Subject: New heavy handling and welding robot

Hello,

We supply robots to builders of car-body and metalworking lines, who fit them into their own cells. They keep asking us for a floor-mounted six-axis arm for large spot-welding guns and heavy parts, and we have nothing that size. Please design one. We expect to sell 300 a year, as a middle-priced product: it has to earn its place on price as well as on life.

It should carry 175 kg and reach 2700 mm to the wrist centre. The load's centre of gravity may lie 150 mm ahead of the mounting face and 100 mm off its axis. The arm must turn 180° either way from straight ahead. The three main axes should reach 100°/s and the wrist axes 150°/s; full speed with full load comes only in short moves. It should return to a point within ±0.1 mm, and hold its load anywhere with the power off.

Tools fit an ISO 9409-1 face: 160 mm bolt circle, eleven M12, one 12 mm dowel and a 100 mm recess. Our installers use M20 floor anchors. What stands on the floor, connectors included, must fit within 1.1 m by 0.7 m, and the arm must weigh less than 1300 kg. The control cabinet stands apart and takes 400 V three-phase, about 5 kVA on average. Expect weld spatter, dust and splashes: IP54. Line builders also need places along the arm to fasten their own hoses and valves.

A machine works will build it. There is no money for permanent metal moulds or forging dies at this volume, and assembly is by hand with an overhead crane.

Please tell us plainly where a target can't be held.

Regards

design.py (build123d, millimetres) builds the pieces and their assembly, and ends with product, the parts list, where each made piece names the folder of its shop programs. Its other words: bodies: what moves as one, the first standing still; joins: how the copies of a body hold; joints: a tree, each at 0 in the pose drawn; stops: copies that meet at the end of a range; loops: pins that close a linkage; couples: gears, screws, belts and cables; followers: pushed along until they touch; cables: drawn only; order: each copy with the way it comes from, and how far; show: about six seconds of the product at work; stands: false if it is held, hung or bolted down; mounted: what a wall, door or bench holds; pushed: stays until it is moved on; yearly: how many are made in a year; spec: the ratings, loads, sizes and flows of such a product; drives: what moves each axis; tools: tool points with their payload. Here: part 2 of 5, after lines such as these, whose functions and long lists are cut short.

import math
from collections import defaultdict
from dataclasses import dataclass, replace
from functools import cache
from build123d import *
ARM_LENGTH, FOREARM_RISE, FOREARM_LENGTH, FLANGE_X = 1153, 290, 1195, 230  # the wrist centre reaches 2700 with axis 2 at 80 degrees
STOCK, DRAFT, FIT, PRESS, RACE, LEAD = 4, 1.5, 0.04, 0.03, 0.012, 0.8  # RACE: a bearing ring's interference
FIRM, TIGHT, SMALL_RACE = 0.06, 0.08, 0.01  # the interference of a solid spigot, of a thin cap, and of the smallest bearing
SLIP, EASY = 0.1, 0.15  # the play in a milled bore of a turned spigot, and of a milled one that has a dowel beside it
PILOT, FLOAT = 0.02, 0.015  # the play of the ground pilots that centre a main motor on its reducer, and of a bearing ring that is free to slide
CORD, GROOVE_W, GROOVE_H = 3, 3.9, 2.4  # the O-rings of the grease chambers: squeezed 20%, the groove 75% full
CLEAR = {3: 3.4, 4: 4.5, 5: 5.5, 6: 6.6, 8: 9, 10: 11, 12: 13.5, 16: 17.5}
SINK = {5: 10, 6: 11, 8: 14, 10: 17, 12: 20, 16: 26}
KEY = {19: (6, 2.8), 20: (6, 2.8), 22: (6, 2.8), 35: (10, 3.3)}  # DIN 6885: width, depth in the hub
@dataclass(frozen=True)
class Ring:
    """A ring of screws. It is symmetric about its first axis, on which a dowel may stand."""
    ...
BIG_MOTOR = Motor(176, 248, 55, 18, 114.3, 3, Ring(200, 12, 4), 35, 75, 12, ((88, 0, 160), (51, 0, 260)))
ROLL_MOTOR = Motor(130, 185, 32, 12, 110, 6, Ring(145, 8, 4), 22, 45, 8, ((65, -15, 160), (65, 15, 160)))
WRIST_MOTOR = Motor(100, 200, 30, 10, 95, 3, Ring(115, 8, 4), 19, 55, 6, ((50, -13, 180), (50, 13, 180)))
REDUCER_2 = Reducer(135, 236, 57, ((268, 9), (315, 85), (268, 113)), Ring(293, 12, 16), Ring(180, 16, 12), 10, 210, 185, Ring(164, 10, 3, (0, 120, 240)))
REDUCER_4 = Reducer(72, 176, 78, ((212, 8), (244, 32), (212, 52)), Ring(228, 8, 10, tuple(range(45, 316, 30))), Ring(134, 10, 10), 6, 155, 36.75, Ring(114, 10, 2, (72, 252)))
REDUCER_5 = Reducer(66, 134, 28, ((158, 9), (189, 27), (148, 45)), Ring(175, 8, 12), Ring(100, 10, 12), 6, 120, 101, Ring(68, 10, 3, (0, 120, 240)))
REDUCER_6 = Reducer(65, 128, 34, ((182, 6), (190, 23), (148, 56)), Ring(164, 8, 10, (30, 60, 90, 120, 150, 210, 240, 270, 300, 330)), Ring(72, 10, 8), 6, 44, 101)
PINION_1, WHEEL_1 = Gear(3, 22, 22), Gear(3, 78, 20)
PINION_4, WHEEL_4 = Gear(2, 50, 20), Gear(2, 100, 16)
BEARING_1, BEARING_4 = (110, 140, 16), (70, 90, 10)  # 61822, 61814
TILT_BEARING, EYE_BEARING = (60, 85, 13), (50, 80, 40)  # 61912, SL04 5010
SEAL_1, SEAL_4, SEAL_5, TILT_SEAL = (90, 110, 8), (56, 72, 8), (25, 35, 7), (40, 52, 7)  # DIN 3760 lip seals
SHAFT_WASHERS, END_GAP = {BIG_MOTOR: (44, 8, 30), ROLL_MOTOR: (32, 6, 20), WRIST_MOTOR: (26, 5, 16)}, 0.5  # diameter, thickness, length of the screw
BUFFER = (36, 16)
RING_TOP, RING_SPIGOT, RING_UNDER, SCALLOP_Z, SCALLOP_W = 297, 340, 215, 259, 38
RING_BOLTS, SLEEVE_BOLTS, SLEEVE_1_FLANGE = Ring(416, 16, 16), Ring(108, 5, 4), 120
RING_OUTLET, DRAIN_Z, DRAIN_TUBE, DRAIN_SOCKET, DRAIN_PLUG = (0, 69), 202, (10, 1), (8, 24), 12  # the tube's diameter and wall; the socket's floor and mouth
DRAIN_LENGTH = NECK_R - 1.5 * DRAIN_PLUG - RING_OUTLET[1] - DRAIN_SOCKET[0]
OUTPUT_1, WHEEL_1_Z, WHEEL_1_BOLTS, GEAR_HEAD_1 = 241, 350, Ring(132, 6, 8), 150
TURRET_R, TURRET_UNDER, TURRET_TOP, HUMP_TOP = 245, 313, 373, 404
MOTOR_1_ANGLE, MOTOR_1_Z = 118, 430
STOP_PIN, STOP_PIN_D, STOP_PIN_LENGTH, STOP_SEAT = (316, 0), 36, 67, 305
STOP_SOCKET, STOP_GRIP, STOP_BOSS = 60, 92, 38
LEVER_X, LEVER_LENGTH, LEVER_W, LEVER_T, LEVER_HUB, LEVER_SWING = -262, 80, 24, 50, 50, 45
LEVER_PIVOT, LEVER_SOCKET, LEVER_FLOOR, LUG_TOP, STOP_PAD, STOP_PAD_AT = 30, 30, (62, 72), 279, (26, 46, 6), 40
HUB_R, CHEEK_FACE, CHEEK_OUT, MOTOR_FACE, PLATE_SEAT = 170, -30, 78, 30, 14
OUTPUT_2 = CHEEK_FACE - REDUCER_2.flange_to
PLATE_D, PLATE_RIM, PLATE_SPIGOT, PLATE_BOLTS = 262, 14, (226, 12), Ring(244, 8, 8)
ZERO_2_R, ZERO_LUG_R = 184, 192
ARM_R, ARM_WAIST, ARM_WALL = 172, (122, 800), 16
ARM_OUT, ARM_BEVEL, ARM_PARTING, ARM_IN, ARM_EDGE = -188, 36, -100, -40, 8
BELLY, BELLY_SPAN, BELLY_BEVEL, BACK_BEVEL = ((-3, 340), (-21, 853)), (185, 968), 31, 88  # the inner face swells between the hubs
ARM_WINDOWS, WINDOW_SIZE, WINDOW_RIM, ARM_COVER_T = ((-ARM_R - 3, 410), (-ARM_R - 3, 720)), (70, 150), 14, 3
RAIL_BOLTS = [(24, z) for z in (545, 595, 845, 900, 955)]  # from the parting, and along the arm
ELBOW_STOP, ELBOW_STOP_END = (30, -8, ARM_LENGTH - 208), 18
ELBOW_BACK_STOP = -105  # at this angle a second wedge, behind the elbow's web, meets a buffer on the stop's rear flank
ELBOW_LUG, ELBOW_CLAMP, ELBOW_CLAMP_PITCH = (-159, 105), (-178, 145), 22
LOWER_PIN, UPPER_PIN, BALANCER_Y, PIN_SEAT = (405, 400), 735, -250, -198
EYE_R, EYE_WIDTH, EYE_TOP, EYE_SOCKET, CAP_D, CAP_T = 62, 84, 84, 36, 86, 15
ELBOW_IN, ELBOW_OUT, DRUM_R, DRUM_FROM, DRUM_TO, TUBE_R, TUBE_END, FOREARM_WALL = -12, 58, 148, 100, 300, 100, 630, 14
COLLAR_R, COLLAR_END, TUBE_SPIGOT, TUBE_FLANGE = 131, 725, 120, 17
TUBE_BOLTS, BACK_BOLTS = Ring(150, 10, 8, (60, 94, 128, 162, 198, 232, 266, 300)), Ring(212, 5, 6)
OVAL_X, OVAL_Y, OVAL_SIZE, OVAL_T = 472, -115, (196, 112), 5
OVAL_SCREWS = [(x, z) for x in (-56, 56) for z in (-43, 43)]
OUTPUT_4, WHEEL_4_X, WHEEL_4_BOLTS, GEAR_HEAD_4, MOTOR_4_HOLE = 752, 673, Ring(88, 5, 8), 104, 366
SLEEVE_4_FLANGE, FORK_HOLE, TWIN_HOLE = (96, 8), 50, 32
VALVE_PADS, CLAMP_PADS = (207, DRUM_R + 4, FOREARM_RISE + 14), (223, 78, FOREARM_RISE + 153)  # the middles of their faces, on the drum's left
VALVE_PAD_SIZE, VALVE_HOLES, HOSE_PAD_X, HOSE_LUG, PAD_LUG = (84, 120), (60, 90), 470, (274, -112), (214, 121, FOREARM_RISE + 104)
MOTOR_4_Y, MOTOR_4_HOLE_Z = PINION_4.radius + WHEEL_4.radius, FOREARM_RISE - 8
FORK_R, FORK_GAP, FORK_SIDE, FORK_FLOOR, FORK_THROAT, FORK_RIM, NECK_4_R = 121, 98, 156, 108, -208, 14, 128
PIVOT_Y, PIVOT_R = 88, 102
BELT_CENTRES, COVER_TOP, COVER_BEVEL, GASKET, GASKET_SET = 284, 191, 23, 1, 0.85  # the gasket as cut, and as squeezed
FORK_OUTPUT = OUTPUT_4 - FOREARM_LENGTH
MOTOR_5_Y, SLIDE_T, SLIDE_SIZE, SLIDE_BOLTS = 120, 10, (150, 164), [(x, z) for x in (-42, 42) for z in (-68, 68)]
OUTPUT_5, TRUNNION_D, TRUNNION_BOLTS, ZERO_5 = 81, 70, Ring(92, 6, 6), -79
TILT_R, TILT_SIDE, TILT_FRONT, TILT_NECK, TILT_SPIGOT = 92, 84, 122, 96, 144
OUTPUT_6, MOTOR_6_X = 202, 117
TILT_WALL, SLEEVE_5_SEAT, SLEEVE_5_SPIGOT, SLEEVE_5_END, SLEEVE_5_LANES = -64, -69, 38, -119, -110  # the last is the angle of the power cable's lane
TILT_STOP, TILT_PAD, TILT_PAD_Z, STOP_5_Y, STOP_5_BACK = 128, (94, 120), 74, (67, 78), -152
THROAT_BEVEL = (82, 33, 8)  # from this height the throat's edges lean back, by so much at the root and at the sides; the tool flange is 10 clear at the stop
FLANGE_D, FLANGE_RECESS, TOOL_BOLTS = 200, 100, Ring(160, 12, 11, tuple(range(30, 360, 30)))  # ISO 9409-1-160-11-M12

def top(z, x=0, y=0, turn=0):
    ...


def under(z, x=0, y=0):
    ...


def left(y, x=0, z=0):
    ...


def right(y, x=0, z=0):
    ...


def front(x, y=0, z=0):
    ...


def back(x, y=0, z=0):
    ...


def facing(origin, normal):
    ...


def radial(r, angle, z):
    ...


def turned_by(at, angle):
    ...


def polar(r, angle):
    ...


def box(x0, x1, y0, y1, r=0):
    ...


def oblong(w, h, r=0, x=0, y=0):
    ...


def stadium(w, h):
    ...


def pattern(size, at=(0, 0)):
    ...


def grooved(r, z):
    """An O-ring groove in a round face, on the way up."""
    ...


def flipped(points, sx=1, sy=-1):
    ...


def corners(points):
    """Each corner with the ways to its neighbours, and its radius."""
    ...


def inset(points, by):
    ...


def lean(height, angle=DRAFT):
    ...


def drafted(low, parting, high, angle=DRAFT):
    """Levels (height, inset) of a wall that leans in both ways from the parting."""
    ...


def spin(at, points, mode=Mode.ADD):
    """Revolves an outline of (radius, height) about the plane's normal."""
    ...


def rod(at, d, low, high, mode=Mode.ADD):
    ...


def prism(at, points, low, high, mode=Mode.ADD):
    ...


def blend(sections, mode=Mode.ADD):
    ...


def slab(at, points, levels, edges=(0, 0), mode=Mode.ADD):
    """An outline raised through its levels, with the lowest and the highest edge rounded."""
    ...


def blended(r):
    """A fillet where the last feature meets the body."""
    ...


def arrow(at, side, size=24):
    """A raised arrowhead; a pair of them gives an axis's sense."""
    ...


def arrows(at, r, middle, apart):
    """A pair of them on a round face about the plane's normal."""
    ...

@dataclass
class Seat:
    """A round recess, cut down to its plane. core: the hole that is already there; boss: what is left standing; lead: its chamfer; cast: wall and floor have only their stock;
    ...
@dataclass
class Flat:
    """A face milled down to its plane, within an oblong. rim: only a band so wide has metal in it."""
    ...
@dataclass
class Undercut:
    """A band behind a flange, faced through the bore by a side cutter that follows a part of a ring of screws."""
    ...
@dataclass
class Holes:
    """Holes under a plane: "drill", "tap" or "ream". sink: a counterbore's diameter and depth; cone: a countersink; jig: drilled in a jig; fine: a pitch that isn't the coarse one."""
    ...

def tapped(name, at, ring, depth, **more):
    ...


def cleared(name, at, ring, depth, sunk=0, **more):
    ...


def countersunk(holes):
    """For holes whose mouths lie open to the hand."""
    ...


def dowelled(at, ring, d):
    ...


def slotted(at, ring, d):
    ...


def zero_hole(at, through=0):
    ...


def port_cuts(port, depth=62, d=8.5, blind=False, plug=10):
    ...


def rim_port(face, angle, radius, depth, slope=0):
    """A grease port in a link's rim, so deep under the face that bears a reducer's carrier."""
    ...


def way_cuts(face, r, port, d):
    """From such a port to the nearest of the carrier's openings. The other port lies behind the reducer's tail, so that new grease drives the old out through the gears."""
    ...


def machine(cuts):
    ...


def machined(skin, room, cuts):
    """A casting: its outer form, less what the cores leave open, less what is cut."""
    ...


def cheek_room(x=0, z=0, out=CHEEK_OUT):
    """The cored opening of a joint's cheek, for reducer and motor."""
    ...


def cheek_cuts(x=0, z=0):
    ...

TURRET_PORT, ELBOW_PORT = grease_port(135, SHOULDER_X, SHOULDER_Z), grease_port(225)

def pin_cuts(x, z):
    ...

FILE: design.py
def arm_outline():
    """Two hubs, joined by a straight back and by a front that has a waist."""
    waist, z = ARM_WAIST
    reach = lambda run: ARM_R * math.tan((math.pi / 2 + math.atan2(run, waist) - math.acos(ARM_R / math.hypot(run, waist))) / 2)
    half = [(reach(z), -ARM_R, ARM_R), (waist, z, 1500), (reach(ARM_LENGTH - z), ARM_LENGTH + ARM_R, ARM_R)]
    return flipped([*half, (-ARM_R, ARM_LENGTH + ARM_R, ARM_R), (-ARM_R, -ARM_R, ARM_R)])


ARM_BACK = Plane((-ARM_R, ARM_PARTING, 0), (*polar(1, DRAFT - 90), 0), (*polar(1, 180 + DRAFT), 0))
ARM_COVER_OUTLINE = inset(stadium(*WINDOW_SIZE), -WINDOW_RIM)
ARM_COVER_SCREWS = [p for side in (-1, 1) for p in ((side * (WINDOW_SIZE[0] + WINDOW_RIM) / 2, 0), (0, side * (WINDOW_SIZE[1] + WINDOW_RIM) / 2))]
ARM_PORTS = [rim_port(left(OUTPUT_2, 0, z), angle, ARM_R, 1, 10) for z, angle in ((0, 120), (ARM_LENGTH, 240))]
BELLY_WAY = (Vector(0, *BELLY[1]) - Vector(0, *BELLY[0])).normalized()
BELLY_FACE = Plane((0, BELLY[0][0] - BELLY[0][1] * BELLY_WAY.Y / BELLY_WAY.Z, 0), (1, 0, 0), BELLY_WAY.cross(Vector(1, 0, 0)))


def arm_body(wall=0):
    with BuildPart(mode=Mode.PRIVATE) as body:
        levels = [(left(ARM_OUT + wall), ARM_BEVEL + 0.4 * wall), (left(ARM_OUT + 37 + 0.4 * wall), lean(ARM_PARTING - ARM_OUT - 37) + wall), (left(ARM_PARTING), wall),
                  (BELLY_FACE.offset(-BELLY_BEVEL - 0.4 * wall), 2.4 + wall), (BELLY_FACE.offset(-wall), BELLY_BEVEL + 0.4 * wall)]
        blend([(at, inset(arm_outline(), by)) for at, by in levels])
        if not wall:
            fillet([e for at, _ in levels[:2] + levels[3:] for e in edges().filter_by(at) if abs(at.to_local_coords(e.center()).Z) < 0.01], ARM_EDGE)
        across = Plane(BELLY_FACE.offset(-wall).origin, (1, 0, 0), BELLY_WAY)
        prism(across, [(BACK_BEVEL - ARM_R + 10, 4), (-ARM_R - 10, 4), (-ARM_R - 10, -BELLY_BEVEL - 8)], 0, ARM_LENGTH + ARM_R, Mode.SUBTRACT)
        for end, (y, z), far in zip(BELLY_SPAN, BELLY, (-300, ARM_LENGTH + 300)):
            ramp = [(ARM_IN - wall, far), (ARM_IN - wall, end), (2 * y - ARM_IN - wall, 2 * z - end), (60, 2 * z - end), (60, far)]
            prism(front(0), ramp, -ARM_R - 20, ARM_R + 20, Mode.SUBTRACT)
    add(body.part)


@cache
def lower_arm_skin():
    with BuildPart() as part:
        arm_body()
        spin(left(0), [(0, ARM_IN - 10), (HUB_R - 1.4, ARM_IN - 10), (HUB_R - 2, CHEEK_FACE + 1), (0, CHEEK_FACE + 1)])
        slab(left(0), flipped([(152, 84), (204, 120, 5), (204, 136, 5), (142, 176)]), drafted(-132, ARM_PARTING + 0.5, -62, 3), (4, 4))  # stop wedge
        blended(4)
        slab(left(0), flipped([(-126, -113), (-243, -51, 5), (-236, -34, 5), (-160, 44)]), drafted(-132, ARM_PARTING, -62, 3), (4, 4))  # rear wedge, which lands on the turret's nose at -63 degrees
        spin(right(0, 0, UPPER_PIN), [(0, 150), (EYE_R + 2, 150), (EYE_R - 2, STOCK - PIN_SEAT), (0, STOCK - PIN_SEAT)])
        blended(4)
        spin(right(PIN_SEAT, 0, UPPER_PIN), [(0, -38), (19, -38, 4), (21, 2 * STOCK), (0, 2 * STOCK)], Mode.SUBTRACT)
        slab(left(0, 0, ELBOW_STOP[2]), oblong(2 * ELBOW_STOP[0] + 2, 50, 6), drafted(ARM_IN - 6, ARM_IN - 6, ELBOW_STOP_END), (0, 4))  # elbow stop
        slab(left(0, 0, ZERO_2_R + 9), oblong(64, 32, 4), drafted(ARM_IN - 6, ARM_IN - 6, CHEEK_FACE + 2, 3))  # pad for the zero hole
        blended(4)
        ramp = Vector(0, *BELLY[0]) - Vector(0, ARM_IN, BELLY_SPAN[0])
        for side in (-1, 1):
            arrow(Plane(Vector(side * 40, ARM_IN, BELLY_SPAN[0]) + ramp / 2, ramp, ramp.cross(Vector(1, 0, 0))), side)
        for x, z in ARM_WINDOWS:
            slab(back(x, ARM_PARTING, z), ARM_COVER_OUTLINE, [(-14, -2), (0, 0)])
    return part.part


@cache
def lower_arm_room():
    with BuildPart() as part:
        arm_body(ARM_WALL)
        for z, way in ((0, -1), (ARM_LENGTH, 1)):
            rod(left(0, 0, z), 2 * ARM_R + 8, -200, 0, Mode.SUBTRACT)
            prism(left(0, 0, z), oblong(400, 300, 0, 0, -way * 30), -200, 0, Mode.SUBTRACT)
        # The core is bevelled behind the elbow's milled rim, so that the inner wall runs into the hub and carries the stop
        spin(left(ARM_RIMS[1] - RIM_BEVEL, 0, ARM_LENGTH), [(0, 0), (ARM_R + 4, 0), (ARM_R + 4 + 2 * RIM_BEVEL, 2 * RIM_BEVEL), (0, 2 * RIM_BEVEL)], Mode.SUBTRACT)
        spin(left(0, 0, UPPER_PIN), [(0, -180), (52, -180), (40, -112, 10), (0, -112)], Mode.SUBTRACT)
        for x, z in ARM_WINDOWS:
            prism(back(x, ARM_PARTING, z), stadium(*WINDOW_SIZE), -50, 15)
        for z in (0, ARM_LENGTH):
            r = REDUCER_2.nose / 2 + 4
            spin(left(0, 0, z), [(0, OUTPUT_2 + 5), (r, OUTPUT_2 + 5, 5), (r + 2, -77 + 2 * STOCK), (REDUCER_2.flange / 2 - 2, -77 + 2 * STOCK), (REDUCER_2.flange / 2 - 1, 0), (0, 0)])
    return part.part


ARM_HOLES = [(-72, 260), (-72, 560), (-72, 800)]  # they hold the arm on the mill, and are plugged flush


def arm_mouths():
    """The ends of those holes: in the outer face, and in the inner face's ramp and belly."""
    for x, z in ARM_HOLES:
        (y0, z0), (y1, z1) = ((ARM_IN, BELLY_SPAN[0]), BELLY[0]) if z < BELLY[0][1] else BELLY
        yield right(ARM_OUT, x, z)
        yield left(round(y0 + (y1 - y0) * (z - z0) / (z1 - z0)), x, z)


ARM_RIMS, RIM_BEVEL = (CHEEK_FACE - 3, CHEEK_FACE - 28), 1.5 * ARM_WALL


def lower_arm_cuts():
    r, cuts = REDUCER_2, []
    for z, rim, port in zip((0, ARM_LENGTH), ARM_RIMS, ARM_PORTS):
        face = left(OUTPUT_2, 0, z)
        cuts += [Seat("rim", left(rim, 0, z), 2 * ARM_R + 8, CHEEK_FACE + 1 - rim, r.flange - 8), Seat("room for the reducer's flange", left(-73, 0, z), r.flange + 4, rim + 73, r.nose, cast=True),
                 Seat("pilot bore for the carrier", face, r.carrier, 5, lead=LEAD, ground=True), tapped("through bolts", face, r.out_ring, 28), slotted(face, r.out_ring, r.dowel), *way_cuts(face, r, port, 8.5)]
    return [*cuts, *pin_cuts(0, UPPER_PIN), *[Holes("clamping hole", at.offset(2), [(0, 0)], "tap", 10, ARM_WALL + 6, False, jig=True) for at in arm_mouths()],
            Holes("rail screws", ARM_BACK, RAIL_BOLTS, "tap", 10, ARM_WALL + 2, False, jig=True),
            *[Holes("cover screws", back(x, ARM_PARTING, z), ARM_COVER_SCREWS, "tap", 5, 10, jig=True) for x, z in ARM_WINDOWS],
            zero_hole(left(CHEEK_FACE + 2, 0, ZERO_2_R)), zero_hole(left(ELBOW_STOP_END, 0, ELBOW_STOP[2] + 12)),
            *[Holes("buffer", at, [(0, 0)], "tap", 10, 18, jig=True) for at in ELBOW_PADS]]


ELBOW_PADS = [facing((side * ELBOW_STOP[0], *ELBOW_STOP[1:]), (*polar(1, 90 - side * (90 - DRAFT)), 0)) for side in (1, -1)]


def make_lower_arm():
    return machined(lower_arm_skin(), lower_arm_room(), lower_arm_cuts())


FOREARM = front(0, 0, FOREARM_RISE)

MOTOR_4_ROOM = ROLL_MOTOR.frame / 2 + 8  # the flat and the hood stay as cast, so they stand 8 off the roll motor
MOTOR_4_FLAT = MOTOR_4_Y - MOTOR_4_ROOM
OVAL = right(OVAL_Y, OVAL_X, FOREARM_RISE)
RELIEF_R = 190  # round the lower arm's hub
RELIEF_FILLET = 18  # between the drum and the side of the web
# The tail thickens toward the drum, and on the right a haunch sweeps from the drum's rear wall into the cheek's rim, so that the forearm's load passes no inside corner
TAIL_TAPER, TAIL_ROOT_R = (-10, 50), 121
HAUNCH_SIDE, HAUNCH_X, HAUNCH_Z, HAUNCH_SWEEP = CHEEK_FACE + 2, (-30, 10, 116), (104, 210), 55  # HAUNCH_X: its tip, its knee and its front
HAUNCH_RELIEF, HAUNCH_FILLET = 178, 10  # under it, round the reducer's flange
VALVE_PAD_RIM = 11  # round the pocket that cores a valve pad
WEDGE_REACH, WEDGE_LEVELS = 224, drafted(ELBOW_IN + 3, 0, 26, 3)
CHEEK_PADS = [(5, 60), (205, 230)]  # curved pads beside the motor, from and to these angles
ELBOW_HOLES = [(-125, 142), (140, 128)]  # they hold it on the mill


def haunch():
    (tip, knee, end), rear, side = HAUNCH_X, DRUM_FROM - STOCK + 1, -HAUNCH_SIDE - 0.5
    with BuildPart(mode=Mode.PRIVATE) as body:
        rod(FOREARM, 2 * DRUM_R - 2, tip, end)
        prism(right(0), box(tip, end, *HAUNCH_Z), 0, HAUNCH_FILLET - HAUNCH_SIDE)
        prism(Plane.XY, [(tip, 0), (tip, ELBOW_IN + 2), (knee, HAUNCH_SIDE), (rear, HAUNCH_SIDE, HAUNCH_SWEEP), (rear, -100), (end, -100), (end, 0)], *HAUNCH_Z, Mode.INTERSECT)
        spin(right(0), [(0, side), (HAUNCH_RELIEF, side, HAUNCH_FILLET), (HAUNCH_RELIEF, 160), (0, 160)], Mode.SUBTRACT)
    add(body.part)


@cache
def elbow_skin():
    z, hood = FOREARM_RISE, FOREARM_RISE + MOTOR_4_ROOM
    with BuildPart(mode=Mode.PRIVATE) as tail:
        rod(FOREARM, 2 * DRUM_R, -170, DRUM_FROM + 20)
        prism(left(0), flipped([(-148, 120), (-140, 170, 60), (-88, 246, 200), (0, 350, 300), (DRUM_FROM + 20, 432), (DRUM_FROM + 20, 120)]), 30, 160, Mode.INTERSECT)
    with BuildPart() as part:
        spin(FOREARM, [(0, DRUM_FROM - STOCK), (DRUM_R, DRUM_FROM - STOCK), (DRUM_R, DRUM_TO - 14), (DRUM_R - 2, DRUM_TO - 12), (DRUM_R - 2, DRUM_TO + 10, 14), (TUBE_R + 1, DRUM_TO + 36, 24),
                       (TUBE_R, TUBE_END - 26, 24), (COLLAR_R - 4, TUBE_END - 8, 6), (COLLAR_R - 4, TUBE_END + STOCK), (0, TUBE_END + STOCK)])
        slab(left(0, 0, z), box(345, TUBE_END + 30, z - hood, 140, 12), [(MOTOR_4_FLAT, 0), (160, -2)], mode=Mode.SUBTRACT)
        add(tail.part)
        spin(right(0), [(0, -ELBOW_IN - 1), (RELIEF_R, -ELBOW_IN - 1, RELIEF_FILLET), (RELIEF_R, 160), (0, 160)], Mode.SUBTRACT)
        spin(left(0), [(0, CHEEK_FACE - STOCK), (REDUCER_2.flange / 2, CHEEK_FACE - STOCK), (REDUCER_2.flange / 2 + 1, ELBOW_IN), (HUB_R - 0.4, ELBOW_IN, 3), (HUB_R, 0), (HUB_R - 1.6, ELBOW_OUT, 8), (0, ELBOW_OUT)])
        web = [(-162, 20), (164, 20), (166, 118, 60), (278, 130, 8), (282, 230), (-140, 230, 30)]
        slab(left(0), flipped(web), drafted(ELBOW_IN + 1, 0, ELBOW_OUT - 1), (3, 6))
        haunch()
        slab(left(0), flipped([(150, 6), (WEDGE_REACH, 22, 4), (WEDGE_REACH, 36, 4), (150, 108)]), WEDGE_LEVELS, (3, 3))  # stop wedge
        flank = -ELBOW_STOP[0] - BUFFER[1]
        slab(turned_by(left(0), -ELBOW_BACK_STOP), [(flank, 150), (flank, WEDGE_REACH, 5), (flank - 14, WEDGE_REACH, 5), (flank - 64, 170)], WEDGE_LEVELS, (3, 3))  # rear wedge
        with BuildSketch(left(ELBOW_OUT - 2)):
            for first, last in CHEEK_PADS:
                SlotArc(Edge.make_circle(HUB_R - 20, start_angle=first, end_angle=last), 20)
        extrude(amount=6, taper=10)
        slab(left(0, ELBOW_LUG[0]), oblong(16, 40, 4), drafted(40, 40, ELBOW_LUG[1]), (0, 2))  # lug for the jaws and the harness
        slab(OVAL, oblong(*OVAL_SIZE, OVAL_SIZE[1] / 2), [(-60, -12), (STOCK, 0)])
        blended(20)
        for face, side in ((left, 1), (right, -1)):
            slab(face(0, *VALVE_PADS[::2]), oblong(*VALVE_PAD_SIZE, 5), drafted(100, 100, VALVE_PADS[1], 3), (0, 2))  # pads for the user's valves
            blended(4)
            slab(top(0, CLAMP_PADS[0], side * CLAMP_PADS[1]), oblong(72, 34, 6), [(z + 105, 0), (CLAMP_PADS[2], 1)], (0, 4))
            blended(4)
        slab(top(0, *HOSE_LUG), oblong(24, 36, 4), [(z + 60, 0), (z + 138, 1)], (0, 3))  # hose lug
        slab(left(0, HOSE_PAD_X, z + TUBE_R - 10), oblong(56, 30, 5), drafted(-52, 0, 52), (3, 3))  # hose pad
        blended(4)
        slab(top(0, *PAD_LUG[:2]), oblong(56, 26, 4), [(z + 70, 0), (PAD_LUG[2], 1)], (0, 3))  # lug over the left pad
        for middle in (170, 48):
            arrows(FOREARM.offset(134), DRUM_R, middle, 14)
        roof = [(40, hood), (203, hood + 1), (224, hood - 18, 3), (226, hood - 6, 3), (203, hood + 15, 8), (40, hood + 19)]
        prism(front(0), roof, 372, TUBE_END - 4)  # hood over the roll motor
    return part.part


@cache
def elbow_room():
    w = FOREARM_WALL
    with BuildPart() as part:
        spin(FOREARM, [(0, DRUM_FROM + 18), (DRUM_R - w, DRUM_FROM + 18, 10), (DRUM_R - w, DRUM_TO, 14),
                       (TUBE_R - w + 1, DRUM_TO + 26, 30), (TUBE_R - w + 1, TUBE_END - TUBE_FLANGE - 2), (TUBE_SPIGOT / 2 - STOCK, TUBE_END - TUBE_FLANGE - 2), (TUBE_SPIGOT / 2 - STOCK, TUBE_END + 30), (0, TUBE_END + 30)])
        prism(left(0, 0, FOREARM_RISE), box(332, TUBE_END, -100, 100), MOTOR_4_FLAT - w, 140, Mode.SUBTRACT)
        rod(right(0), 2 * RELIEF_R + 24, -ELBOW_IN - w, 160, Mode.SUBTRACT)
        spin(FOREARM, [(0, -190), (DRUM_R - w + 1, -190), (DRUM_R - w + 1, TAIL_TAPER[0]), (TAIL_ROOT_R, TAIL_TAPER[1]), (TAIL_ROOT_R, DRUM_FROM - STOCK), (0, DRUM_FROM - STOCK)])
        rod(FOREARM, 190, 0, DRUM_TO)
        prism(OVAL, oblong(OVAL_SIZE[0] - 44, OVAL_SIZE[1] - 44, OVAL_SIZE[1] / 2 - 22), -60, 20)
        # The valve pads, the lug over the left one and the hose pad are cored to an even wall
        for face in (left, right):
            slab(face(0, *VALVE_PADS[::2]), oblong(*(size - 2 * VALVE_PAD_RIM for size in VALVE_PAD_SIZE), 8), [(100, 0), (VALVE_PADS[1] - w, 0)], (0, 6))
        slab(top(0, PAD_LUG[0], PAD_LUG[1] - 2 - w), oblong(32, 2 * w, 8), [(FOREARM_RISE + 40, 0), (PAD_LUG[2] - w, 0)], (0, 6))
        slab(top(FOREARM_RISE, HOSE_PAD_X), oblong(32, 80, 8), [(60, 0), (TUBE_R + 4 - w, 0)], (0, 6))
        cheek_room(out=ELBOW_OUT)
    return part.part


def elbow_cuts():
    end, rear = front(TUBE_END, 0, FOREARM_RISE), back(DRUM_FROM, 0, FOREARM_RISE)
    return [*cheek_cuts(), Flat("cover face", OVAL, OVAL_SIZE[0] + 8, OVAL_SIZE[1] + 8, r=OVAL_SIZE[1] / 2, rim=36), Holes("cover screws", OVAL, OVAL_SCREWS, "tap", 5, 11),
            Seat("way for the roll motor's cables", left(MOTOR_4_FLAT - FOREARM_WALL - 2, MOTOR_4_HOLE, MOTOR_4_HOLE_Z), TWIN_HOLE, FOREARM_WALL + 2),
            Seat("front face", end, 2 * COLLAR_R, core=TUBE_SPIGOT - 12), Seat("pilot bore", end.offset(-TUBE_FLANGE - 3), TUBE_SPIGOT, TUBE_FLANGE + 3, TUBE_SPIGOT - 12, lead=LEAD),
            cleared("gear case screws", end, TUBE_BOLTS, TUBE_FLANGE + 2), dowelled(end, TUBE_BOLTS, 6),
            Undercut("back of the flange", end.offset(-TUBE_FLANGE - 4), TUBE_BOLTS, 70, 4),
            Seat("rear face", rear, BACK_BOLTS.d + 26, core=186), tapped("cover screws", rear, BACK_BOLTS, 11),
            countersunk(Holes("clamping holes", right(ELBOW_IN + 1), ELBOW_HOLES, "tap", 10, ELBOW_OUT - ELBOW_IN - 2, False, jig=True)), *port_cuts(ELBOW_PORT), zero_hole(left(ELBOW_OUT, 0, 20 - HUB_R)),
            *[countersunk(Holes("hose clamp", top(CLAMP_PADS[2], CLAMP_PADS[0], side * CLAMP_PADS[1]), [(-20, 0), (20, 0)], "tap", 8, 14, jig=True)) for side in (-1, 1)],
            Holes("harness bracket", left(ELBOW_LUG[1], ELBOW_LUG[0]), pattern((0, ELBOW_CLAMP_PITCH)), "tap", 6, 13, jig=True),
            *[countersunk(Holes("valve carrier", face(0, *VALVE_PADS[::2]).offset(VALVE_PADS[1]), pattern(VALVE_HOLES), "tap", 6, 8, jig=True)) for face in (left, right)],
            Holes("hose lug", front(HOSE_LUG[0] + 12, HOSE_LUG[1], FOREARM_RISE + 126), [(-8, 0), (-8, -24)], "tap", 6, 12, jig=True)]


def make_elbow_housing():
    return machined(elbow_skin(), elbow_room(), elbow_cuts())


GEAR_CASE_PORTS, ZERO_4_X = [front(704, MOTOR_4_Y + 14), under(1 - COLLAR_R, 666)], 685


@cache
def gear_case_skin():
    rear, lobe = TUBE_END - STOCK - 5, ROLL_MOTOR.frame / 2 + 3
    with BuildPart() as part:
        spin(front(0), [(0, rear), (COLLAR_R - 0.3, rear), (COLLAR_R, TUBE_END + 4), (COLLAR_R - 2.2, COLLAR_END + STOCK), (0, COLLAR_END + STOCK)])
        slab(front(0), box(60, MOTOR_4_Y + lobe, -lobe, lobe, 14), drafted(rear, TUBE_END + 4, 664), (0, 4))
        blended(4)
        spin(front(0, MOTOR_4_Y), [(0, 650), (66, 650), (64, 692, 8), (38, 692, 3), (36, 704, 4), (0, 704)])
        slab(front(0), oblong(34, 24, 4, 0, COLLAR_R - 1), drafted(TUBE_END + 4, TUBE_END + 4, 662), (0, 3))  # hose lug
        slab(front(0), oblong(24, 30, 4, 6 - COLLAR_R), drafted(TUBE_END + 4, TUBE_END + 4, COLLAR_END - 1))  # pad for the zero hole
        arrows(front(ZERO_4_X), COLLAR_R - 1.5, 180, 18)
        well = REDUCER_4.tail / 2 - STOCK
        spin(front(0), [(0, 650 + STOCK + 4), (well - 3, 650 + STOCK + 4, 3), (well, 700 + STOCK), (REDUCER_4.flange / 2 - STOCK, 700 + STOCK), (REDUCER_4.flange / 2 - STOCK + 1, COLLAR_END + 10), (0, COLLAR_END + 10)], Mode.SUBTRACT)
    return part.part


def gear_case_cuts():
    r, rear, motor = REDUCER_4, back(TUBE_END), back(TUBE_END, MOTOR_4_Y)
    seat, floor = OUTPUT_4 - r.flange_to, WHEEL_4_X - WHEEL_4.width - 3
    bearing = floor + 1 - BEARING_4[2]
    return [Seat("rim", front(COLLAR_END), 2 * COLLAR_R + 4, core=r.flange - 12), Seat("reducer face", front(seat), r.flange + 2, COLLAR_END - seat, r.tail - 12, cast=True),
            Seat("pilot bore for the reducer", front(OUTPUT_4 - r.length - 2), r.tail, seat - OUTPUT_4 + r.length + 2, r.tail - 16, lead=LEAD, ground=True),
            Seat("gear chamber", front(floor), r.tail - 3, OUTPUT_4 - r.length - 2 - floor, cast=True),
            Seat("bearing seat", front(bearing - 0.5), BEARING_4[1] + FLOAT, floor - bearing + 0.5, lead=LEAD), Seat("relief", front(bearing - 2), BEARING_4[1] - 7, 1.5),
            Seat("seal seat", front(bearing - 2 - SEAL_4[2]), SEAL_4[1], SEAL_4[2], lead=LEAD), Seat("way for the sleeve", front(TUBE_END - 6), SEAL_4[0] + 4, bearing + 4 - SEAL_4[2] - TUBE_END),
            *[Holes("grease plug", at, [(0, 0)], "tap", 10, 28, False, jig=abs(at.z_dir.Z) > 0.5) for at in GEAR_CASE_PORTS],
            Seat("spigot's end", back(TUBE_END - 5), TUBE_SPIGOT + 10), Flat("motor face", back(TUBE_END, MOTOR_4_Y + 2), 146, 146, STOCK + 5),
            Seat("tube face", rear, 2 * COLLAR_R + 6, STOCK + 5, boss=TUBE_SPIGOT - EASY),
            Seat("O-ring seat", motor.offset(-GROOVE_H), ROLL_MOTOR.pilot + 2 * GROOVE_W, GROOVE_H),
            Seat("pinion chamber", back(WHEEL_4_X + 6, MOTOR_4_Y), ROLL_MOTOR.pilot, WHEEL_4_X + 6 - TUBE_END - GROOVE_H, lead=0.5, ground=True),
            Seat("room for the shaft washer", back(WHEEL_4_X + 11, MOTOR_4_Y), SHAFT_WASHERS[ROLL_MOTOR][0] + 10, 5),
            tapped("tube screws", rear, TUBE_BOLTS, 16), dowelled(rear, TUBE_BOLTS, 6), tapped("motor screws", motor, ROLL_MOTOR.ring, 17),
            cleared("reducer screws", rear, r.case_ring, seat - TUBE_END, 20), zero_hole(right(-COLLAR_R - 5, ZERO_4_X))]


def make_gear_case():
    return machined(gear_case_skin(), None, gear_case_cuts())


def fork_side(by=0):
    return oblong(BELT_CENTRES + 2 * (FORK_R - by), 2 * (FORK_R - by), FORK_R - by, -BELT_CENTRES / 2)


COVER_SCREWS = [(x + dx, dz) for x, angles in ((0, (-90, -30, 30, 90)), (-BELT_CENTRES / 2, (90, 270)), (-BELT_CENTRES, (90, 150, 210, 270))) for dx, dz in (polar(FORK_R - 7.5, a) for a in angles)]
FORK_NECK = COLLAR_END + 2 - FOREARM_LENGTH
FORK_PORT, FORK_LUGS = rim_port(back(FORK_OUTPUT), 252, NECK_4_R - 0.3, 13), [(-408, y, NECK_4_R + 4 - abs(y) / 6) for y in (-26, 62)]


def throat(wall=0):
    """Takes out the gap between the prongs, and so much round it."""
    knee, root, side = THROAT_BEVEL
    levels = [(knee - wall / 3, 2 + wall, 2 + wall), (FORK_R + 14 - wall / 3, root + wall, side + wall)]
    levels = [*((-z, a, b) for z, a, b in levels[::-1]), (0, wall, wall), *levels]
    blend([(top(z), box(FORK_THROAT - a, 2 * FORK_R + wall, -FORK_GAP - b, FORK_GAP + b, 84 + b)) for z, a, b in levels], Mode.SUBTRACT)


def stop_5_outline():
    pad = turned_by(Plane.XY, TILT_STOP)
    near, far = [tuple(pad.from_local_coords((x, TILT_PAD_Z)))[:2] for x in (TILT_PAD[0] - 10, TILT_PAD[1] + 10)]
    half = [(*near, 8), (*far, 4), (STOP_5_BACK, far[1] - 8, 6)]
    return half + flipped(half)[::-1]


@cache
def fork_skin():
    with BuildPart() as part:
        prism(right(0), fork_side(), -FORK_SIDE - STOCK, FORK_SIDE + STOCK)
        spin(front(0), [(0, FORK_NECK - STOCK), (NECK_4_R, FORK_NECK - STOCK), (FORK_R + 4, -170), (0, -170)])
        slab(Plane.XY, oblong(136, 160, 60, -330), [(60, -4), (NECK_4_R + 3, 0)], (0, 2))  # pad for the user's hoses
        throat()
        for face in (left, right):
            spin(face(0), [(0, PIVOT_Y), (PIVOT_R, PIVOT_Y, 3), (PIVOT_R + 12, FORK_GAP + 6), (0, FORK_GAP + 6)])
        for y in (-124, 124):
            for x in (-192, -262):
                spin(top(FORK_R, x, y), [(0, -8), (14, -8), (12, 5, 2), (0, 5)])
                blended(4)
            for face, z in ((top, FORK_R), (under, -FORK_R)):
                slab(face(z, -18, y * 1.1), oblong(50, 18, 6), [(-10, -1), (5, 0)], (0, 2))  # pads
                blended(4)
        slab(right(0, FORK_NECK + 22), oblong(42, 24, 4), [(110, -2), (NECK_4_R + 6, 0)], (0, 2))  # pad for the zero hole of axis 4
        blended(4)
        slab(front(0, -FORK_GAP - 22), oblong(30, 30, 4), [(100, -2), (FORK_R + 8, 0)], (0, 2))  # pad between the arrows of axis 5
        blended(4)
        arrows(right(-FORK_GAP - 38), FORK_R, 0, 19)
        for x, y, height in FORK_LUGS:
            slab(under(0, x, y), oblong(48, 20, 5), [(104, -1), (height, 0)], (0, 3))  # hose lugs
            blended(4)
        for face, y in zip((left, right), STOP_5_Y):
            slab(face(0), stop_5_outline(), [(y, 0), (FORK_GAP + 6, 0)], (3, 0))  # stop lugs
        for side in (-1, 1):
            prism(front(STOP_5_BACK + 3), flipped([(FORK_GAP + 10, 40), (STOP_5_Y[0] + 8, 40), (FORK_GAP + 10, FORK_R - 2)], 1, side), 0, 12)  # ribs behind the left one
    return part.part


@cache
def fork_room():
    with BuildPart() as part:
        with BuildPart(mode=Mode.PRIVATE) as root:
            prism(right(0), fork_side(FORK_RIM), -FORK_SIDE, FORK_SIDE)
            rod(front(0), 2 * (NECK_4_R - 18), FORK_OUTPUT + 32, -BELT_CENTRES + 30)
            prism(right(0), box(FORK_OUTPUT, -140, -FORK_R, FORK_R), 14 - FORK_FLOOR, FORK_FLOOR - 14, Mode.INTERSECT)
            throat(FORK_RIM + 1)
        add(root.part)
        spin(front(0), [(0, FORK_NECK - 25), (REDUCER_4.nose / 2 + 4, FORK_NECK - 25), (REDUCER_4.nose / 2 + 3, FORK_OUTPUT - 5, 3), (FORK_HOLE / 2, FORK_OUTPUT - 5), (FORK_HOLE / 2, -400), (0, -400)])
        for face, hole in ((left, REDUCER_5.nose), (right, TRUNNION_D)):
            with BuildPart(mode=Mode.PRIVATE) as bay:
                prism(face(0), fork_side(FORK_RIM), FORK_FLOOR + STOCK, FORK_SIDE + 25)
                if face is left:
                    prism(face(0), box(-420, SLIDE_SIZE[0] / 2 + 2 - BELT_CENTRES, -120, 120), 0, MOTOR_5_Y + STOCK, Mode.SUBTRACT)
            add(bay.part)
            prism(face(0), oblong(138, 108, 14, -BELT_CENTRES - 10), 80, FORK_SIDE)
            rod(face(0), hole - 2 * STOCK, PIVOT_Y - 10, FORK_SIDE)
    return part.part


def fork_cuts():
    out, wall = back(FORK_OUTPUT), FORK_FLOOR - PIVOT_Y
    cuts = [Seat("rim", back(FORK_NECK), 2 * NECK_4_R + 6, core=REDUCER_4.nose), Seat("pilot bore for the carrier", out, REDUCER_4.carrier, 5, 46, lead=LEAD, ground=True),
            Seat("seat of the sleeve", out.offset(-SLEEVE_4_FLANGE[1]), *SLEEVE_4_FLANGE, 46, lead=1.2), tapped("through bolts", out, REDUCER_4.out_ring, 23), slotted(out, REDUCER_4.out_ring, REDUCER_4.dowel)]
    for face, side, seat, bore, ring in ((left, 1, REDUCER_5.flange + 4, REDUCER_5.nose, REDUCER_5.case_ring), (right, -1, 112, TRUNNION_D, TRUNNION_BOLTS)):
        floor = face(side * FORK_FLOOR)
        cuts += [Flat("cover face", face(side * FORK_SIDE, -BELT_CENTRES / 2), BELT_CENTRES + 2 * FORK_R + 6, 2 * FORK_R + 6, r=FORK_R + 3, rim=FORK_RIM + 6),
                 Holes("cover screws", face(side * FORK_SIDE), COVER_SCREWS, "tap", 5, 12), Seat("flange seat", floor, seat, core=bore - 12),
                 Seat("pivot bore", floor.offset(-wall - 1), bore, wall + 1, bore - 12, lead=LEAD, ground=bore > 100), tapped("flange screws", floor, ring, wall, blind=False)]
    slide = left(MOTOR_5_Y, -BELT_CENTRES)
    return [*cuts, Flat("seat of the motor slide", slide, SLIDE_SIZE[0] + 8, SLIDE_SIZE[1] + 4, r=30, rim=40), Holes("slide screws", slide, SLIDE_BOLTS, "tap", 8, 18),
            *way_cuts(out, REDUCER_4, FORK_PORT, 6), zero_hole(right(-NECK_4_R - 6, FORK_NECK + 32)), zero_hole(right(-FORK_FLOOR - STOCK, ZERO_5), wall + STOCK),
            *[countersunk(Holes("hose lug", under(-height, x + 10, y), [(0, 0)], "tap", 6, 8, jig=True)) for x, y, height in FORK_LUGS],
            countersunk(Holes("hose clamps", top(FORK_R + 5), [(x, y) for x in (-192, -262) for y in (-124, 124)], "tap", 8, 12, jig=True))]


def make_fork():
    return machined(fork_skin(), fork_room(), fork_cuts())


COVER_HEIGHT = COVER_TOP - FORK_SIDE - GASKET


@cache
def cover_skin():
    with BuildPart() as part:
        slab(Plane.XY, fork_side(), [(-STOCK + 1, 0), (6, 0.3), (COVER_HEIGHT, COVER_BEVEL)], (0, 3))
        slab(Plane.XY, fork_side(FORK_RIM), [(-STOCK, 0), (15, 1), (COVER_HEIGHT - 4.5, 12)], mode=Mode.SUBTRACT)
    return part.part


def cover_cuts():
    return [Flat("joint face", under(0, -BELT_CENTRES / 2), BELT_CENTRES + 2 * FORK_R + 6, 2 * FORK_R + 6, r=FORK_R + 3, rim=FORK_RIM + 6),
            Holes("screws", top(24), COVER_SCREWS, "drill", CLEAR[5], 24, False, (SINK[5], 18))]


def make_wrist_cover():
    return machined(cover_skin(), None, cover_cuts())


TILT_HOLES = [polar(79, a) for a in (150, 210)]  # they hold it on the mill
TILT_PORT, ZERO_6_X = rim_port(left(OUTPUT_5), 240, TILT_R - 1.5, 13), 100


@cache
def tilt_skin():
    with BuildPart() as part:
        spin(front(0), [(0, 0), (TILT_R - 4, 0), (TILT_NECK, 80, 100), (TILT_NECK, TILT_FRONT + STOCK), (0, TILT_FRONT + STOCK)])
        prism(Plane.XY, box(-10, 140, -TILT_SIDE + 1, TILT_SIDE - 1), -110, 110, Mode.INTERSECT)
        spin(left(0), [(0, -TILT_SIDE), (TILT_R - 2, -TILT_SIDE, 4), (TILT_R, 0), (TILT_R - 2, TILT_SIDE, 4), (0, TILT_SIDE)])
        slab(top(0, ZERO_6_X), oblong(22, 60, 5), [(70, -1), (TILT_NECK + 10, 0)], (0, 4))  # pad for the zero hole
        blended(4)
        prism(left(0), box(*TILT_PAD, -TILT_PAD_Z, TILT_PAD_Z, 3), 50, TILT_SIDE - 1)  # stop pads
        arrows(front(TILT_PAD[0] - 18), TILT_NECK - 1, 58, 11)
    return part.part


@cache
def tilt_room():
    with BuildPart() as part:
        rod(front(0), TILT_SPIGOT - 4, -20, TILT_FRONT + 25)
        prism(Plane.XY, box(-30, 66, 56, 90), -90, 90, Mode.SUBTRACT)
        prism(Plane.XY, box(-30, 66, -90, TILT_WALL), -90, 90, Mode.SUBTRACT)
        prism(Plane.XY, [(-120, TILT_WALL), (8, TILT_WALL, 56), (8, 56, 56), (-120, 56)], -110, 110)
        prism(Plane.XY, box(-120, 10, TILT_WALL, 56), -54, 54)
    return part.part


def tilt_cuts():
    face, out = front(TILT_FRONT), left(OUTPUT_5)
    return [Seat("pilot bore for the carrier", out, REDUCER_5.carrier, TILT_SIDE - OUTPUT_5, lead=0.5, ground=True), tapped("through bolts", out, REDUCER_5.out_ring, 18), slotted(out, REDUCER_5.out_ring, REDUCER_5.dowel),
            Seat("bearing seat", right(TILT_BEARING[2] - TILT_SIDE), TILT_BEARING[1] - RACE, TILT_BEARING[2], lead=0.5), Seat("relief", right(SLEEVE_5_SEAT), TILT_BEARING[1] - 7, TILT_SIDE - TILT_BEARING[2] + SLEEVE_5_SEAT),
            Seat("seat of the sleeve", right(TILT_WALL + 2), SLEEVE_5_SPIGOT, TILT_WALL + 2 - SLEEVE_5_SEAT, lead=0.3),
            Seat("front face", face, 2 * TILT_NECK + 6, core=TILT_SPIGOT - 10), Seat("pilot bore", face.offset(-7), TILT_SPIGOT, 7, TILT_SPIGOT - 10, lead=LEAD),
            *way_cuts(out, REDUCER_5, TILT_PORT, 6), zero_hole(right(-TILT_SIDE, ZERO_5)), zero_hole(top(TILT_NECK + 10, ZERO_6_X)),
            tapped("reducer screws", face, REDUCER_6.case_ring, 18), *[Holes("clamping holes", at, TILT_HOLES, "drill", 8.5, 30, False, jig=True) for at in (left(TILT_SIDE), right(-TILT_SIDE))]]


def make_tilt_housing():
    return machined(tilt_skin(), tilt_room(), tilt_cuts())


# Turned pieces. Each has an outline of (radius, height), or (radius, height, chamfer)
def eased(points):
    return [tuple(p)[:2] for spot, a, b, c in corners(points) for p in ((spot + a * c, spot + b * c) if c else (spot,))]


def turned(profile, cuts=()):
    with BuildPart() as part:
        spin(Plane.XY, profile)
        if cuts:
            machine(cuts)
    return part.part


def keyway(d, low, high, mode=Mode.SUBTRACT):
    prism(Plane.XY, box(0, d / 2 + KEY[d][1], -KEY[d][0] / 2, KEY[d][0] / 2), low, high, mode)


def tooth_outline(g):
    """Involute teeth of 20 degrees, the first one on +x."""
    base, root, tip = g.radius * math.cos(math.radians(20)), g.radius - 1.25 * g.module, g.radius + g.module
    involute = lambda r: math.degrees(math.tan(a := math.acos(min(base / r, 1))) - a)
    half = lambda r: math.degrees((math.pi * g.module - 2 * g.backlash) / (4 * g.radius)) + involute(g.radius) - involute(r)
    edges, pitch, low = [], 360 / g.teeth, max(base, root)
    flank = [low, g.radius, tip]
    for k in range(g.teeth):
        at = lambda r, side: polar(r, k * pitch + side * half(r))
        up, down = [[at(r, side) for r in flank] for side in (-1, 1)]
        edges += [Edge.make_line(at(root, -1), up[0])] if low > root else []
        edges += [Edge.make_three_point_arc(*up), Edge.make_line(up[2], down[2]), Edge.make_three_point_arc(*down[::-1])]
        edges += [Edge.make_line(down[0], at(root, 1))] if low > root else []
        edges.append(Edge.make_line(at(root, 1), polar(root, (k + 1) * pitch - half(root))))
    return Face(Wire(edges))


def toothed(g, profile, cuts=(), bore=0):
    with BuildPart() as part:
        spin(Plane.XY, profile)
        extrude(Face(Wire.make_circle(g.radius + 2 * g.module), [tooth_outline(g).outer_wire()]), g.width, dir=(0, 0, 1), mode=Mode.SUBTRACT)
        if bore:
            keyway(bore, -1, 100)
        if cuts:
            machine(cuts)
    return part.part


def wheel_profile(g, head, bore, bearing):
    tip, hub, top_ = g.radius + g.module, (bearing[0] + RACE) / 2, g.width + 2
    return eased([(bore / 2, 3), (head / 2, 3), (head / 2, 0, 0.5), (tip, 0), (tip, g.width), (hub + 2.5, g.width), (hub + 2.5, top_), (hub, top_), (hub, top_ + bearing[2], LEAD), (bore / 2, top_ + bearing[2], 0.5)])


def jacking_holes(g):
    return Holes("holes for a puller", top(g.width), Ring(1.6 * g.radius, 8, 4).points, "drill", CLEAR[8], g.width, False, jig=True)


def wheel_1_profile():
    return wheel_profile(WHEEL_1, GEAR_HEAD_1, SEAL_1[0] + 4, BEARING_1)


def wheel_1_cuts():
    return [cleared("screws", top(WHEEL_1.width), WHEEL_1_BOLTS, WHEEL_1.width - 3, 6.5), jacking_holes(WHEEL_1)]


def make_wheel_1():
    return toothed(WHEEL_1, wheel_1_profile(), wheel_1_cuts())


def wheel_4_profile():
    return wheel_profile(WHEEL_4, GEAR_HEAD_4, SEAL_4[0] + 4, BEARING_4)


def wheel_4_cuts():
    return [cleared("screws", top(WHEEL_4.width), WHEEL_4_BOLTS, WHEEL_4.width - 3, 5.5), jacking_holes(WHEEL_4)]


def make_wheel_4():
    return toothed(WHEEL_4, wheel_4_profile(), wheel_4_cuts())


# How far each hub's far face lies under its motor's flange, and the hubs' diameters
PINION_1_DEPTH, PINION_4_DEPTH = MOTOR_1_Z - WHEEL_1_Z + 1, ROLL_MOTOR.shaft_length + END_GAP
PINION_1_HUB, PINION_4_HUB = 56, 44


def washer_seat(m, depth):
    """The radius and depth of the counterbore in which the shaft washer bears."""
    return SHAFT_WASHERS[m][0] / 2 + 0.5, depth - m.shaft_length - END_GAP


def pinion_profile(g, m, hub, depth):
    tip, bore, length, (r, sunk) = g.radius + g.module, m.shaft / 2, depth - m.shoulder, washer_seat(m, depth)
    return eased([(bore, sunk, 0.5), *[(r, sunk), (r, 0, 0.5)] * (sunk > 0), (tip, 0), (tip, g.width), (hub / 2, g.width), (hub / 2, length, 1), (bore, length, LEAD)])

def pinion_1_profile():
    return pinion_profile(PINION_1, BIG_MOTOR, PINION_1_HUB, PINION_1_DEPTH)


def make_pinion_1():
    return toothed(PINION_1, pinion_1_profile(), bore=BIG_MOTOR.shaft)


def pinion_4_profile():
    return pinion_profile(PINION_4, ROLL_MOTOR, PINION_4_HUB, PINION_4_DEPTH)


def make_pinion_4():
    return toothed(PINION_4, pinion_4_profile(), bore=ROLL_MOTOR.shaft)


def shaft_washer_profile(m):
    d, t, _ = SHAFT_WASHERS[m]
    return eased([(0, 0), (d / 2, 0, 0.3), (d / 2, t, 0.5), (0, t)])


def shaft_washer_cuts(m):
    """The countersink takes an ISO 10642 head."""
    t = SHAFT_WASHERS[m][1]
    return [Holes("screw", top(t), [(0, 0)], "drill", CLEAR[m.centre], t, False, cone=round(2.24 * m.centre, 2), jig=True)]


def make_shaft_washer(m):
    return turned(shaft_washer_profile(m), shaft_washer_cuts(m))


def pulley_spacer_profile():
    bore, length = (WRIST_MOTOR.shaft + SLIP) / 2, SMALL_PULLEY_DEPTH - SMALL_PULLEY_HUB[1] - WRIST_MOTOR.shoulder
    return eased([(bore, 0, 0.5), (17, 0, 0.5), (17, length, 0.5), (bore, length, 0.5)])


def make_pulley_spacer():
    with BuildPart() as part:
        spin(Plane.XY, pulley_spacer_profile())
        keyway(WRIST_MOTOR.shaft, 0, WRIST_MOTOR.shaft_length)
    return part.part


def sleeve_profile(d, flange, t, length, sealed=False):
    return eased([(d / 2 - 4, -t, 1.5), (flange / 2, -t, 0.5), *grooved(flange / 2, -t / 2) * sealed, (flange / 2, 0), (d / 2, 0), (d / 2, length, 1), (d / 2 - 4, length, 1.5)])


SLEEVE_1_LENGTH, SLEEVE_4_LENGTH = HUMP_TOP - 6 - RING_UNDER, OUTPUT_4 - TUBE_END + 6


def sleeve_1_profile():
    return sleeve_profile(SEAL_1[0] - FIT, SLEEVE_1_FLANGE, 6, SLEEVE_1_LENGTH)


def sleeve_1_cuts():
    return [cleared("screws", under(-6), SLEEVE_BOLTS, 6)]


def make_sleeve_1():
    return turned(sleeve_1_profile(), sleeve_1_cuts())


def make_drain_tube():
    d, wall = DRAIN_TUBE
    return turned(box(d / 2 - wall, d / 2, 0, DRAIN_LENGTH))


def sleeve_4_profile():
    """Its flange is shut in between the fork and the carrier."""
    return sleeve_profile(SEAL_4[0] - FIT, SLEEVE_4_FLANGE[0] - SLIP, SLEEVE_4_FLANGE[1], SLEEVE_4_LENGTH, True)


def make_sleeve_4():
    return turned(sleeve_4_profile())


def sleeve_5_profile():
    bore, spigot, track, depth, length = TWIN_HOLE / 2, (SLEEVE_5_SPIGOT + FIRM) / 2, (TILT_SEAL[0] - FIT) / 2, TILT_WALL - SLEEVE_5_SEAT, SLEEVE_5_SEAT - SLEEVE_5_END
    return eased([(bore, -depth, 1.5), (spigot, -depth, 0.5), (spigot, 0), (track, 0), (track, length, 1), (bore, length, 1)])


def make_sleeve_5():
    return turned(sleeve_5_profile())


PLATE_T, PLATE_GROOVE = MOTOR_FACE - PLATE_SEAT, -8


def motor_plate_profile():
    r, spigot, low, pilot, floor = PLATE_D / 2, (PLATE_SPIGOT[0] - PILOT) / 2, -PLATE_SPIGOT[1], BIG_MOTOR.pilot / 2, PLATE_T - BIG_MOTOR.recess
    return eased([(35, low, 0.5), (spigot, low, LEAD), *grooved(spigot, PLATE_GROOVE), (spigot, 0), (r, 0, 0.5), (r, PLATE_RIM, 0.5), (114, PLATE_RIM), (114, PLATE_T, 0.5), (pilot, PLATE_T, LEAD), (pilot, floor), (35, floor)])


def motor_plate_cuts():
    """The motor's screws end blind, clear of the grease."""
    return [cleared("plate screws", top(PLATE_RIM), PLATE_BOLTS, PLATE_RIM, jig=True), tapped("motor screws", top(PLATE_T), BIG_MOTOR.ring, 20, jig=True)]


def make_motor_plate():
    return turned(motor_plate_profile(), motor_plate_cuts())


INPUT_COVER_T, INPUT_COVER_INSIDE = 8, REDUCER_5.length - REDUCER_5.flange_to + 1
INPUT_COVER_TOP, INPUT_PORT = INPUT_COVER_INSIDE + 10, (-68, 0)  # the port lies between the belt's runs


def input_cover_profile():
    r, h, bore, seat = REDUCER_5, INPUT_COVER_INSIDE, SEAL_5[0] / 2 + 2, INPUT_COVER_TOP - SEAL_5[2]
    return eased([(r.tail / 2, 0, 1.5), (r.flange / 2, 0, 0.5), (r.flange / 2, INPUT_COVER_T, 0.5), (r.tail / 2 + 5, INPUT_COVER_T), (r.tail / 2 + 5, INPUT_COVER_TOP, 2),
                  (SEAL_5[1] / 2, INPUT_COVER_TOP, 0.5), (SEAL_5[1] / 2, seat), (bore, seat), (bore, h), (r.tail / 2, h)])


def input_cover_cuts():
    return [cleared("screws", under(0), REDUCER_5.case_ring, INPUT_COVER_T, jig=True), Holes("grease plug", top(INPUT_COVER_TOP), [INPUT_PORT], "tap", 10, INPUT_COVER_TOP - INPUT_COVER_INSIDE, False, jig=True)]


def make_input_cover():
    return turned(input_cover_profile(), input_cover_cuts())


def trunnion_profile():
    """The bearing slides on its nose, 2 clear of the shoulder: the reducer alone locates the tilt housing."""
    body, nose, side = (TRUNNION_D - FIT) / 2, (TILT_BEARING[0] - FLOAT) / 2, FORK_FLOOR - TILT_SIDE
    end, seat, floor = side + TILT_BEARING[2], TILT_SEAL[1] / 2, TILT_SEAL[2] - 8
    return eased([(22, floor), (seat, floor), (seat, -8, LEAD), (54, -8, 0.5), (54, 0), (body, 0), (body, side - 2, LEAD), (nose, side - 2), (nose, end, LEAD), (22, end, LEAD)])


def trunnion_cuts():
    return [cleared("screws", under(-8), TRUNNION_BOLTS, 8)]


def make_trunnion():
    return turned(trunnion_profile(), trunnion_cuts())


ADAPTER_T = OUTPUT_6 - REDUCER_6.flange_to - TILT_FRONT
ADAPTER_PORT = front(TILT_NECK, 0, 7.5)


def adapter_profile():
    rear, spigot, pilot, tail = MOTOR_6_X - TILT_FRONT, (TILT_SPIGOT - SLIP) / 2, WRIST_MOTOR.pilot / 2, REDUCER_6.tail / 2
    recess, floor = rear + WRIST_MOTOR.recess, OUTPUT_6 - REDUCER_6.length - 1 - TILT_FRONT
    return eased([(22, recess), (pilot, recess), (pilot, rear, 0.5), (spigot, rear, LEAD), (spigot, 0), (TILT_NECK, 0, 0.5), (TILT_NECK, ADAPTER_T, 1), (tail, ADAPTER_T, 1.2), (tail, floor), (22, floor)])


def adapter_cuts():
    return [cleared("reducer screws", under(0), REDUCER_6.case_ring, ADAPTER_T, jig=True), tapped("motor screws", under(MOTOR_6_X - TILT_FRONT), WRIST_MOTOR.ring, 13, jig=True), *port_cuts(ADAPTER_PORT, TILT_NECK - 20)]


def make_wrist_adapter():
    return turned(adapter_profile(), adapter_cuts())


FLANGE_T, RECESS_DEPTH = FLANGE_X - OUTPUT_6, 8


def tool_flange_profile():
    pilot = REDUCER_6.carrier / 2
    return eased([(0, 0), (pilot, 0), (pilot, -4, LEAD), (FLANGE_D / 2, -4, 1), (FLANGE_D / 2, FLANGE_T, 1.5), (FLANGE_RECESS / 2, FLANGE_T, LEAD), (FLANGE_RECESS / 2, FLANGE_T - RECESS_DEPTH), (0, FLANGE_T - RECESS_DEPTH)])


def tool_flange_cuts():
    r = REDUCER_6
    return [countersunk(tapped("tool screws", top(FLANGE_T, turn=90), TOOL_BOLTS, FLANGE_T + 4, blind=False, jig=True)),
            countersunk(Holes("tool dowel", top(FLANGE_T, turn=90), [(TOOL_BOLTS.d / 2, 0)], "ream", 12, 14)),
            countersunk(cleared("carrier screws", top(FLANGE_T - RECESS_DEPTH), r.out_ring, FLANGE_T - RECESS_DEPTH, 10)), slotted(under(0), r.out_ring, r.dowel),
            countersunk(Holes("grease outlet", top(FLANGE_T - RECESS_DEPTH), [(0, 0)], "tap", 10, FLANGE_T - RECESS_DEPTH, False, jig=True)), zero_hole(radial(FLANGE_D / 2, 90, 10))]


def make_tool_flange():
    return turned(tool_flange_profile(), tool_flange_cuts())


def stop_pin_profile():
    r, seat = (STOP_PIN_D - FIT) / 2, STOP_GRIP - STOP_SOCKET
    return eased([(CLEAR[10] / 2, -STOP_SOCKET), (r, -STOP_SOCKET, LEAD), (r, STOP_PIN_LENGTH, 2), (SINK[10] / 2, STOP_PIN_LENGTH, 0.5), (SINK[10] / 2, seat), (CLEAR[10] / 2, seat)])


def make_stop_pin():
    return turned(stop_pin_profile())


LEVER_PLAY, LEVER_HEAD = 0.4, 6


def lever_pivot_profile():
    r, head = (LEVER_PIVOT - FIT) / 2, LEVER_T + LEVER_PLAY
    return eased([(CLEAR[10] / 2, -LEVER_SOCKET), (r, -LEVER_SOCKET, LEAD), (r, head), (r + 6, head), (r + 6, head + LEVER_HEAD, 1), (CLEAR[10] / 2, head + LEVER_HEAD)])


def make_lever_pivot():
    return turned(lever_pivot_profile())


def stop_lever_blank():
    with BuildPart() as part:
        with BuildSketch():
            Circle(LEVER_HUB / 2)
            SlotCenterPoint((LEVER_LENGTH / 2, 0), (LEVER_LENGTH, 0), LEVER_W)
        extrude(amount=LEVER_T)
    return part.part


def stop_lever_cuts():
    return [Seat("pivot bore", top(-0.5), LEVER_PIVOT + LEVER_PLAY, LEVER_T + 0.5, lead=LEAD)]


def make_stop_lever():
    return machined(stop_lever_blank(), None, stop_lever_cuts())


def make_stop_pad():
    return plate(oblong(*STOP_PAD[:2], 3), STOP_PAD[2])


# Balancer: a nitrogen spring whose plunger points down, inside a guard tube
# At its longest it holds 1.48 l at 140 bar and pushes with 27.5 kN; at 80 degrees 0.99 l, 209 bar and 41 kN, or 245 bar after a quick stroke
# The only sliding seals are the gland's two, which lie under 0.1 l of oil and behind a wiper. Gas passes through the piston, which only guides the plunger and keeps it in.
# The plug carries valve, gauge and burst disc. The collar of each seats on a spot face and squeezes an O-ring in the port's mouth by 20%; no thread has to seal
PIN_COLLAR = PIN_SEAT - BALANCER_Y - EYE_BEARING[2] / 2
PIN_NIP = 0.1  # a pin ends so far inside its bearing: the washer nips the inner ring, and then seats on the pin
RING_CORD, GAS_GROOVE = 4, (3.3, 5.2, 32)  # 90 Shore O-rings: depth, width and place of their groove
PORT_RING, PORT_RECESS, SPOT_FACE, FITTING_COLLAR, FITTING_HEX = (11, 2), (15, 1.6), (22, 2), (19, 2.5), 17  # bore and cord of the O-ring; diameters and depths; across flats
GUIDE_T, PISTON_GUIDE = 1.5, (14, 15)  # guide bands: thickness; place and width
GLAND_GROOVES = {"Wiper": (4, 5, [-11]), "Rod seal": (5, 8, [-1, 12]), "Rod guide band": (GUIDE_T, 25, [25])}  # depth, width, places


def pivot_pin_profile():
    r, end = (EYE_BEARING[0] - 0.03) / 2, PIN_COLLAR + EYE_BEARING[2] - PIN_NIP
    return eased([(CLEAR[16] / 2, -40), (r, -40, 1), (r, 0), (48, 0, 0.5), (48, 8, 1), (30, 8), (30, PIN_COLLAR), (r, PIN_COLLAR), (r, end, 1), (CLEAR[16] / 2, end)])


def make_pivot_pin():
    return turned(pivot_pin_profile())


def pin_washer_profile():
    return eased([(CLEAR[16] / 2, 0), (30, 0, 0.5), (30, 6, 1), (CLEAR[16] / 2, 6)])


def make_pin_washer():
    return turned(pin_washer_profile())


def eye_cap_profile():
    r, depth = (EYE_BEARING[1] + TIGHT) / 2, (EYE_WIDTH - EYE_BEARING[2]) / 2
    return eased([(0, 6), (r - 4, 6), (r - 4, -depth), (r, -depth, LEAD), (r, 0), (CAP_D / 2, 0), (CAP_D / 2, CAP_T, 3), (0, CAP_T)])


def make_eye_cap():
    return turned(eye_cap_profile())


def eye_outline():
    return [(-EYE_R, -EYE_R, EYE_R), (EYE_R, -EYE_R, EYE_R), (EYE_R, EYE_TOP, 8), (-EYE_R, EYE_TOP, 8)]
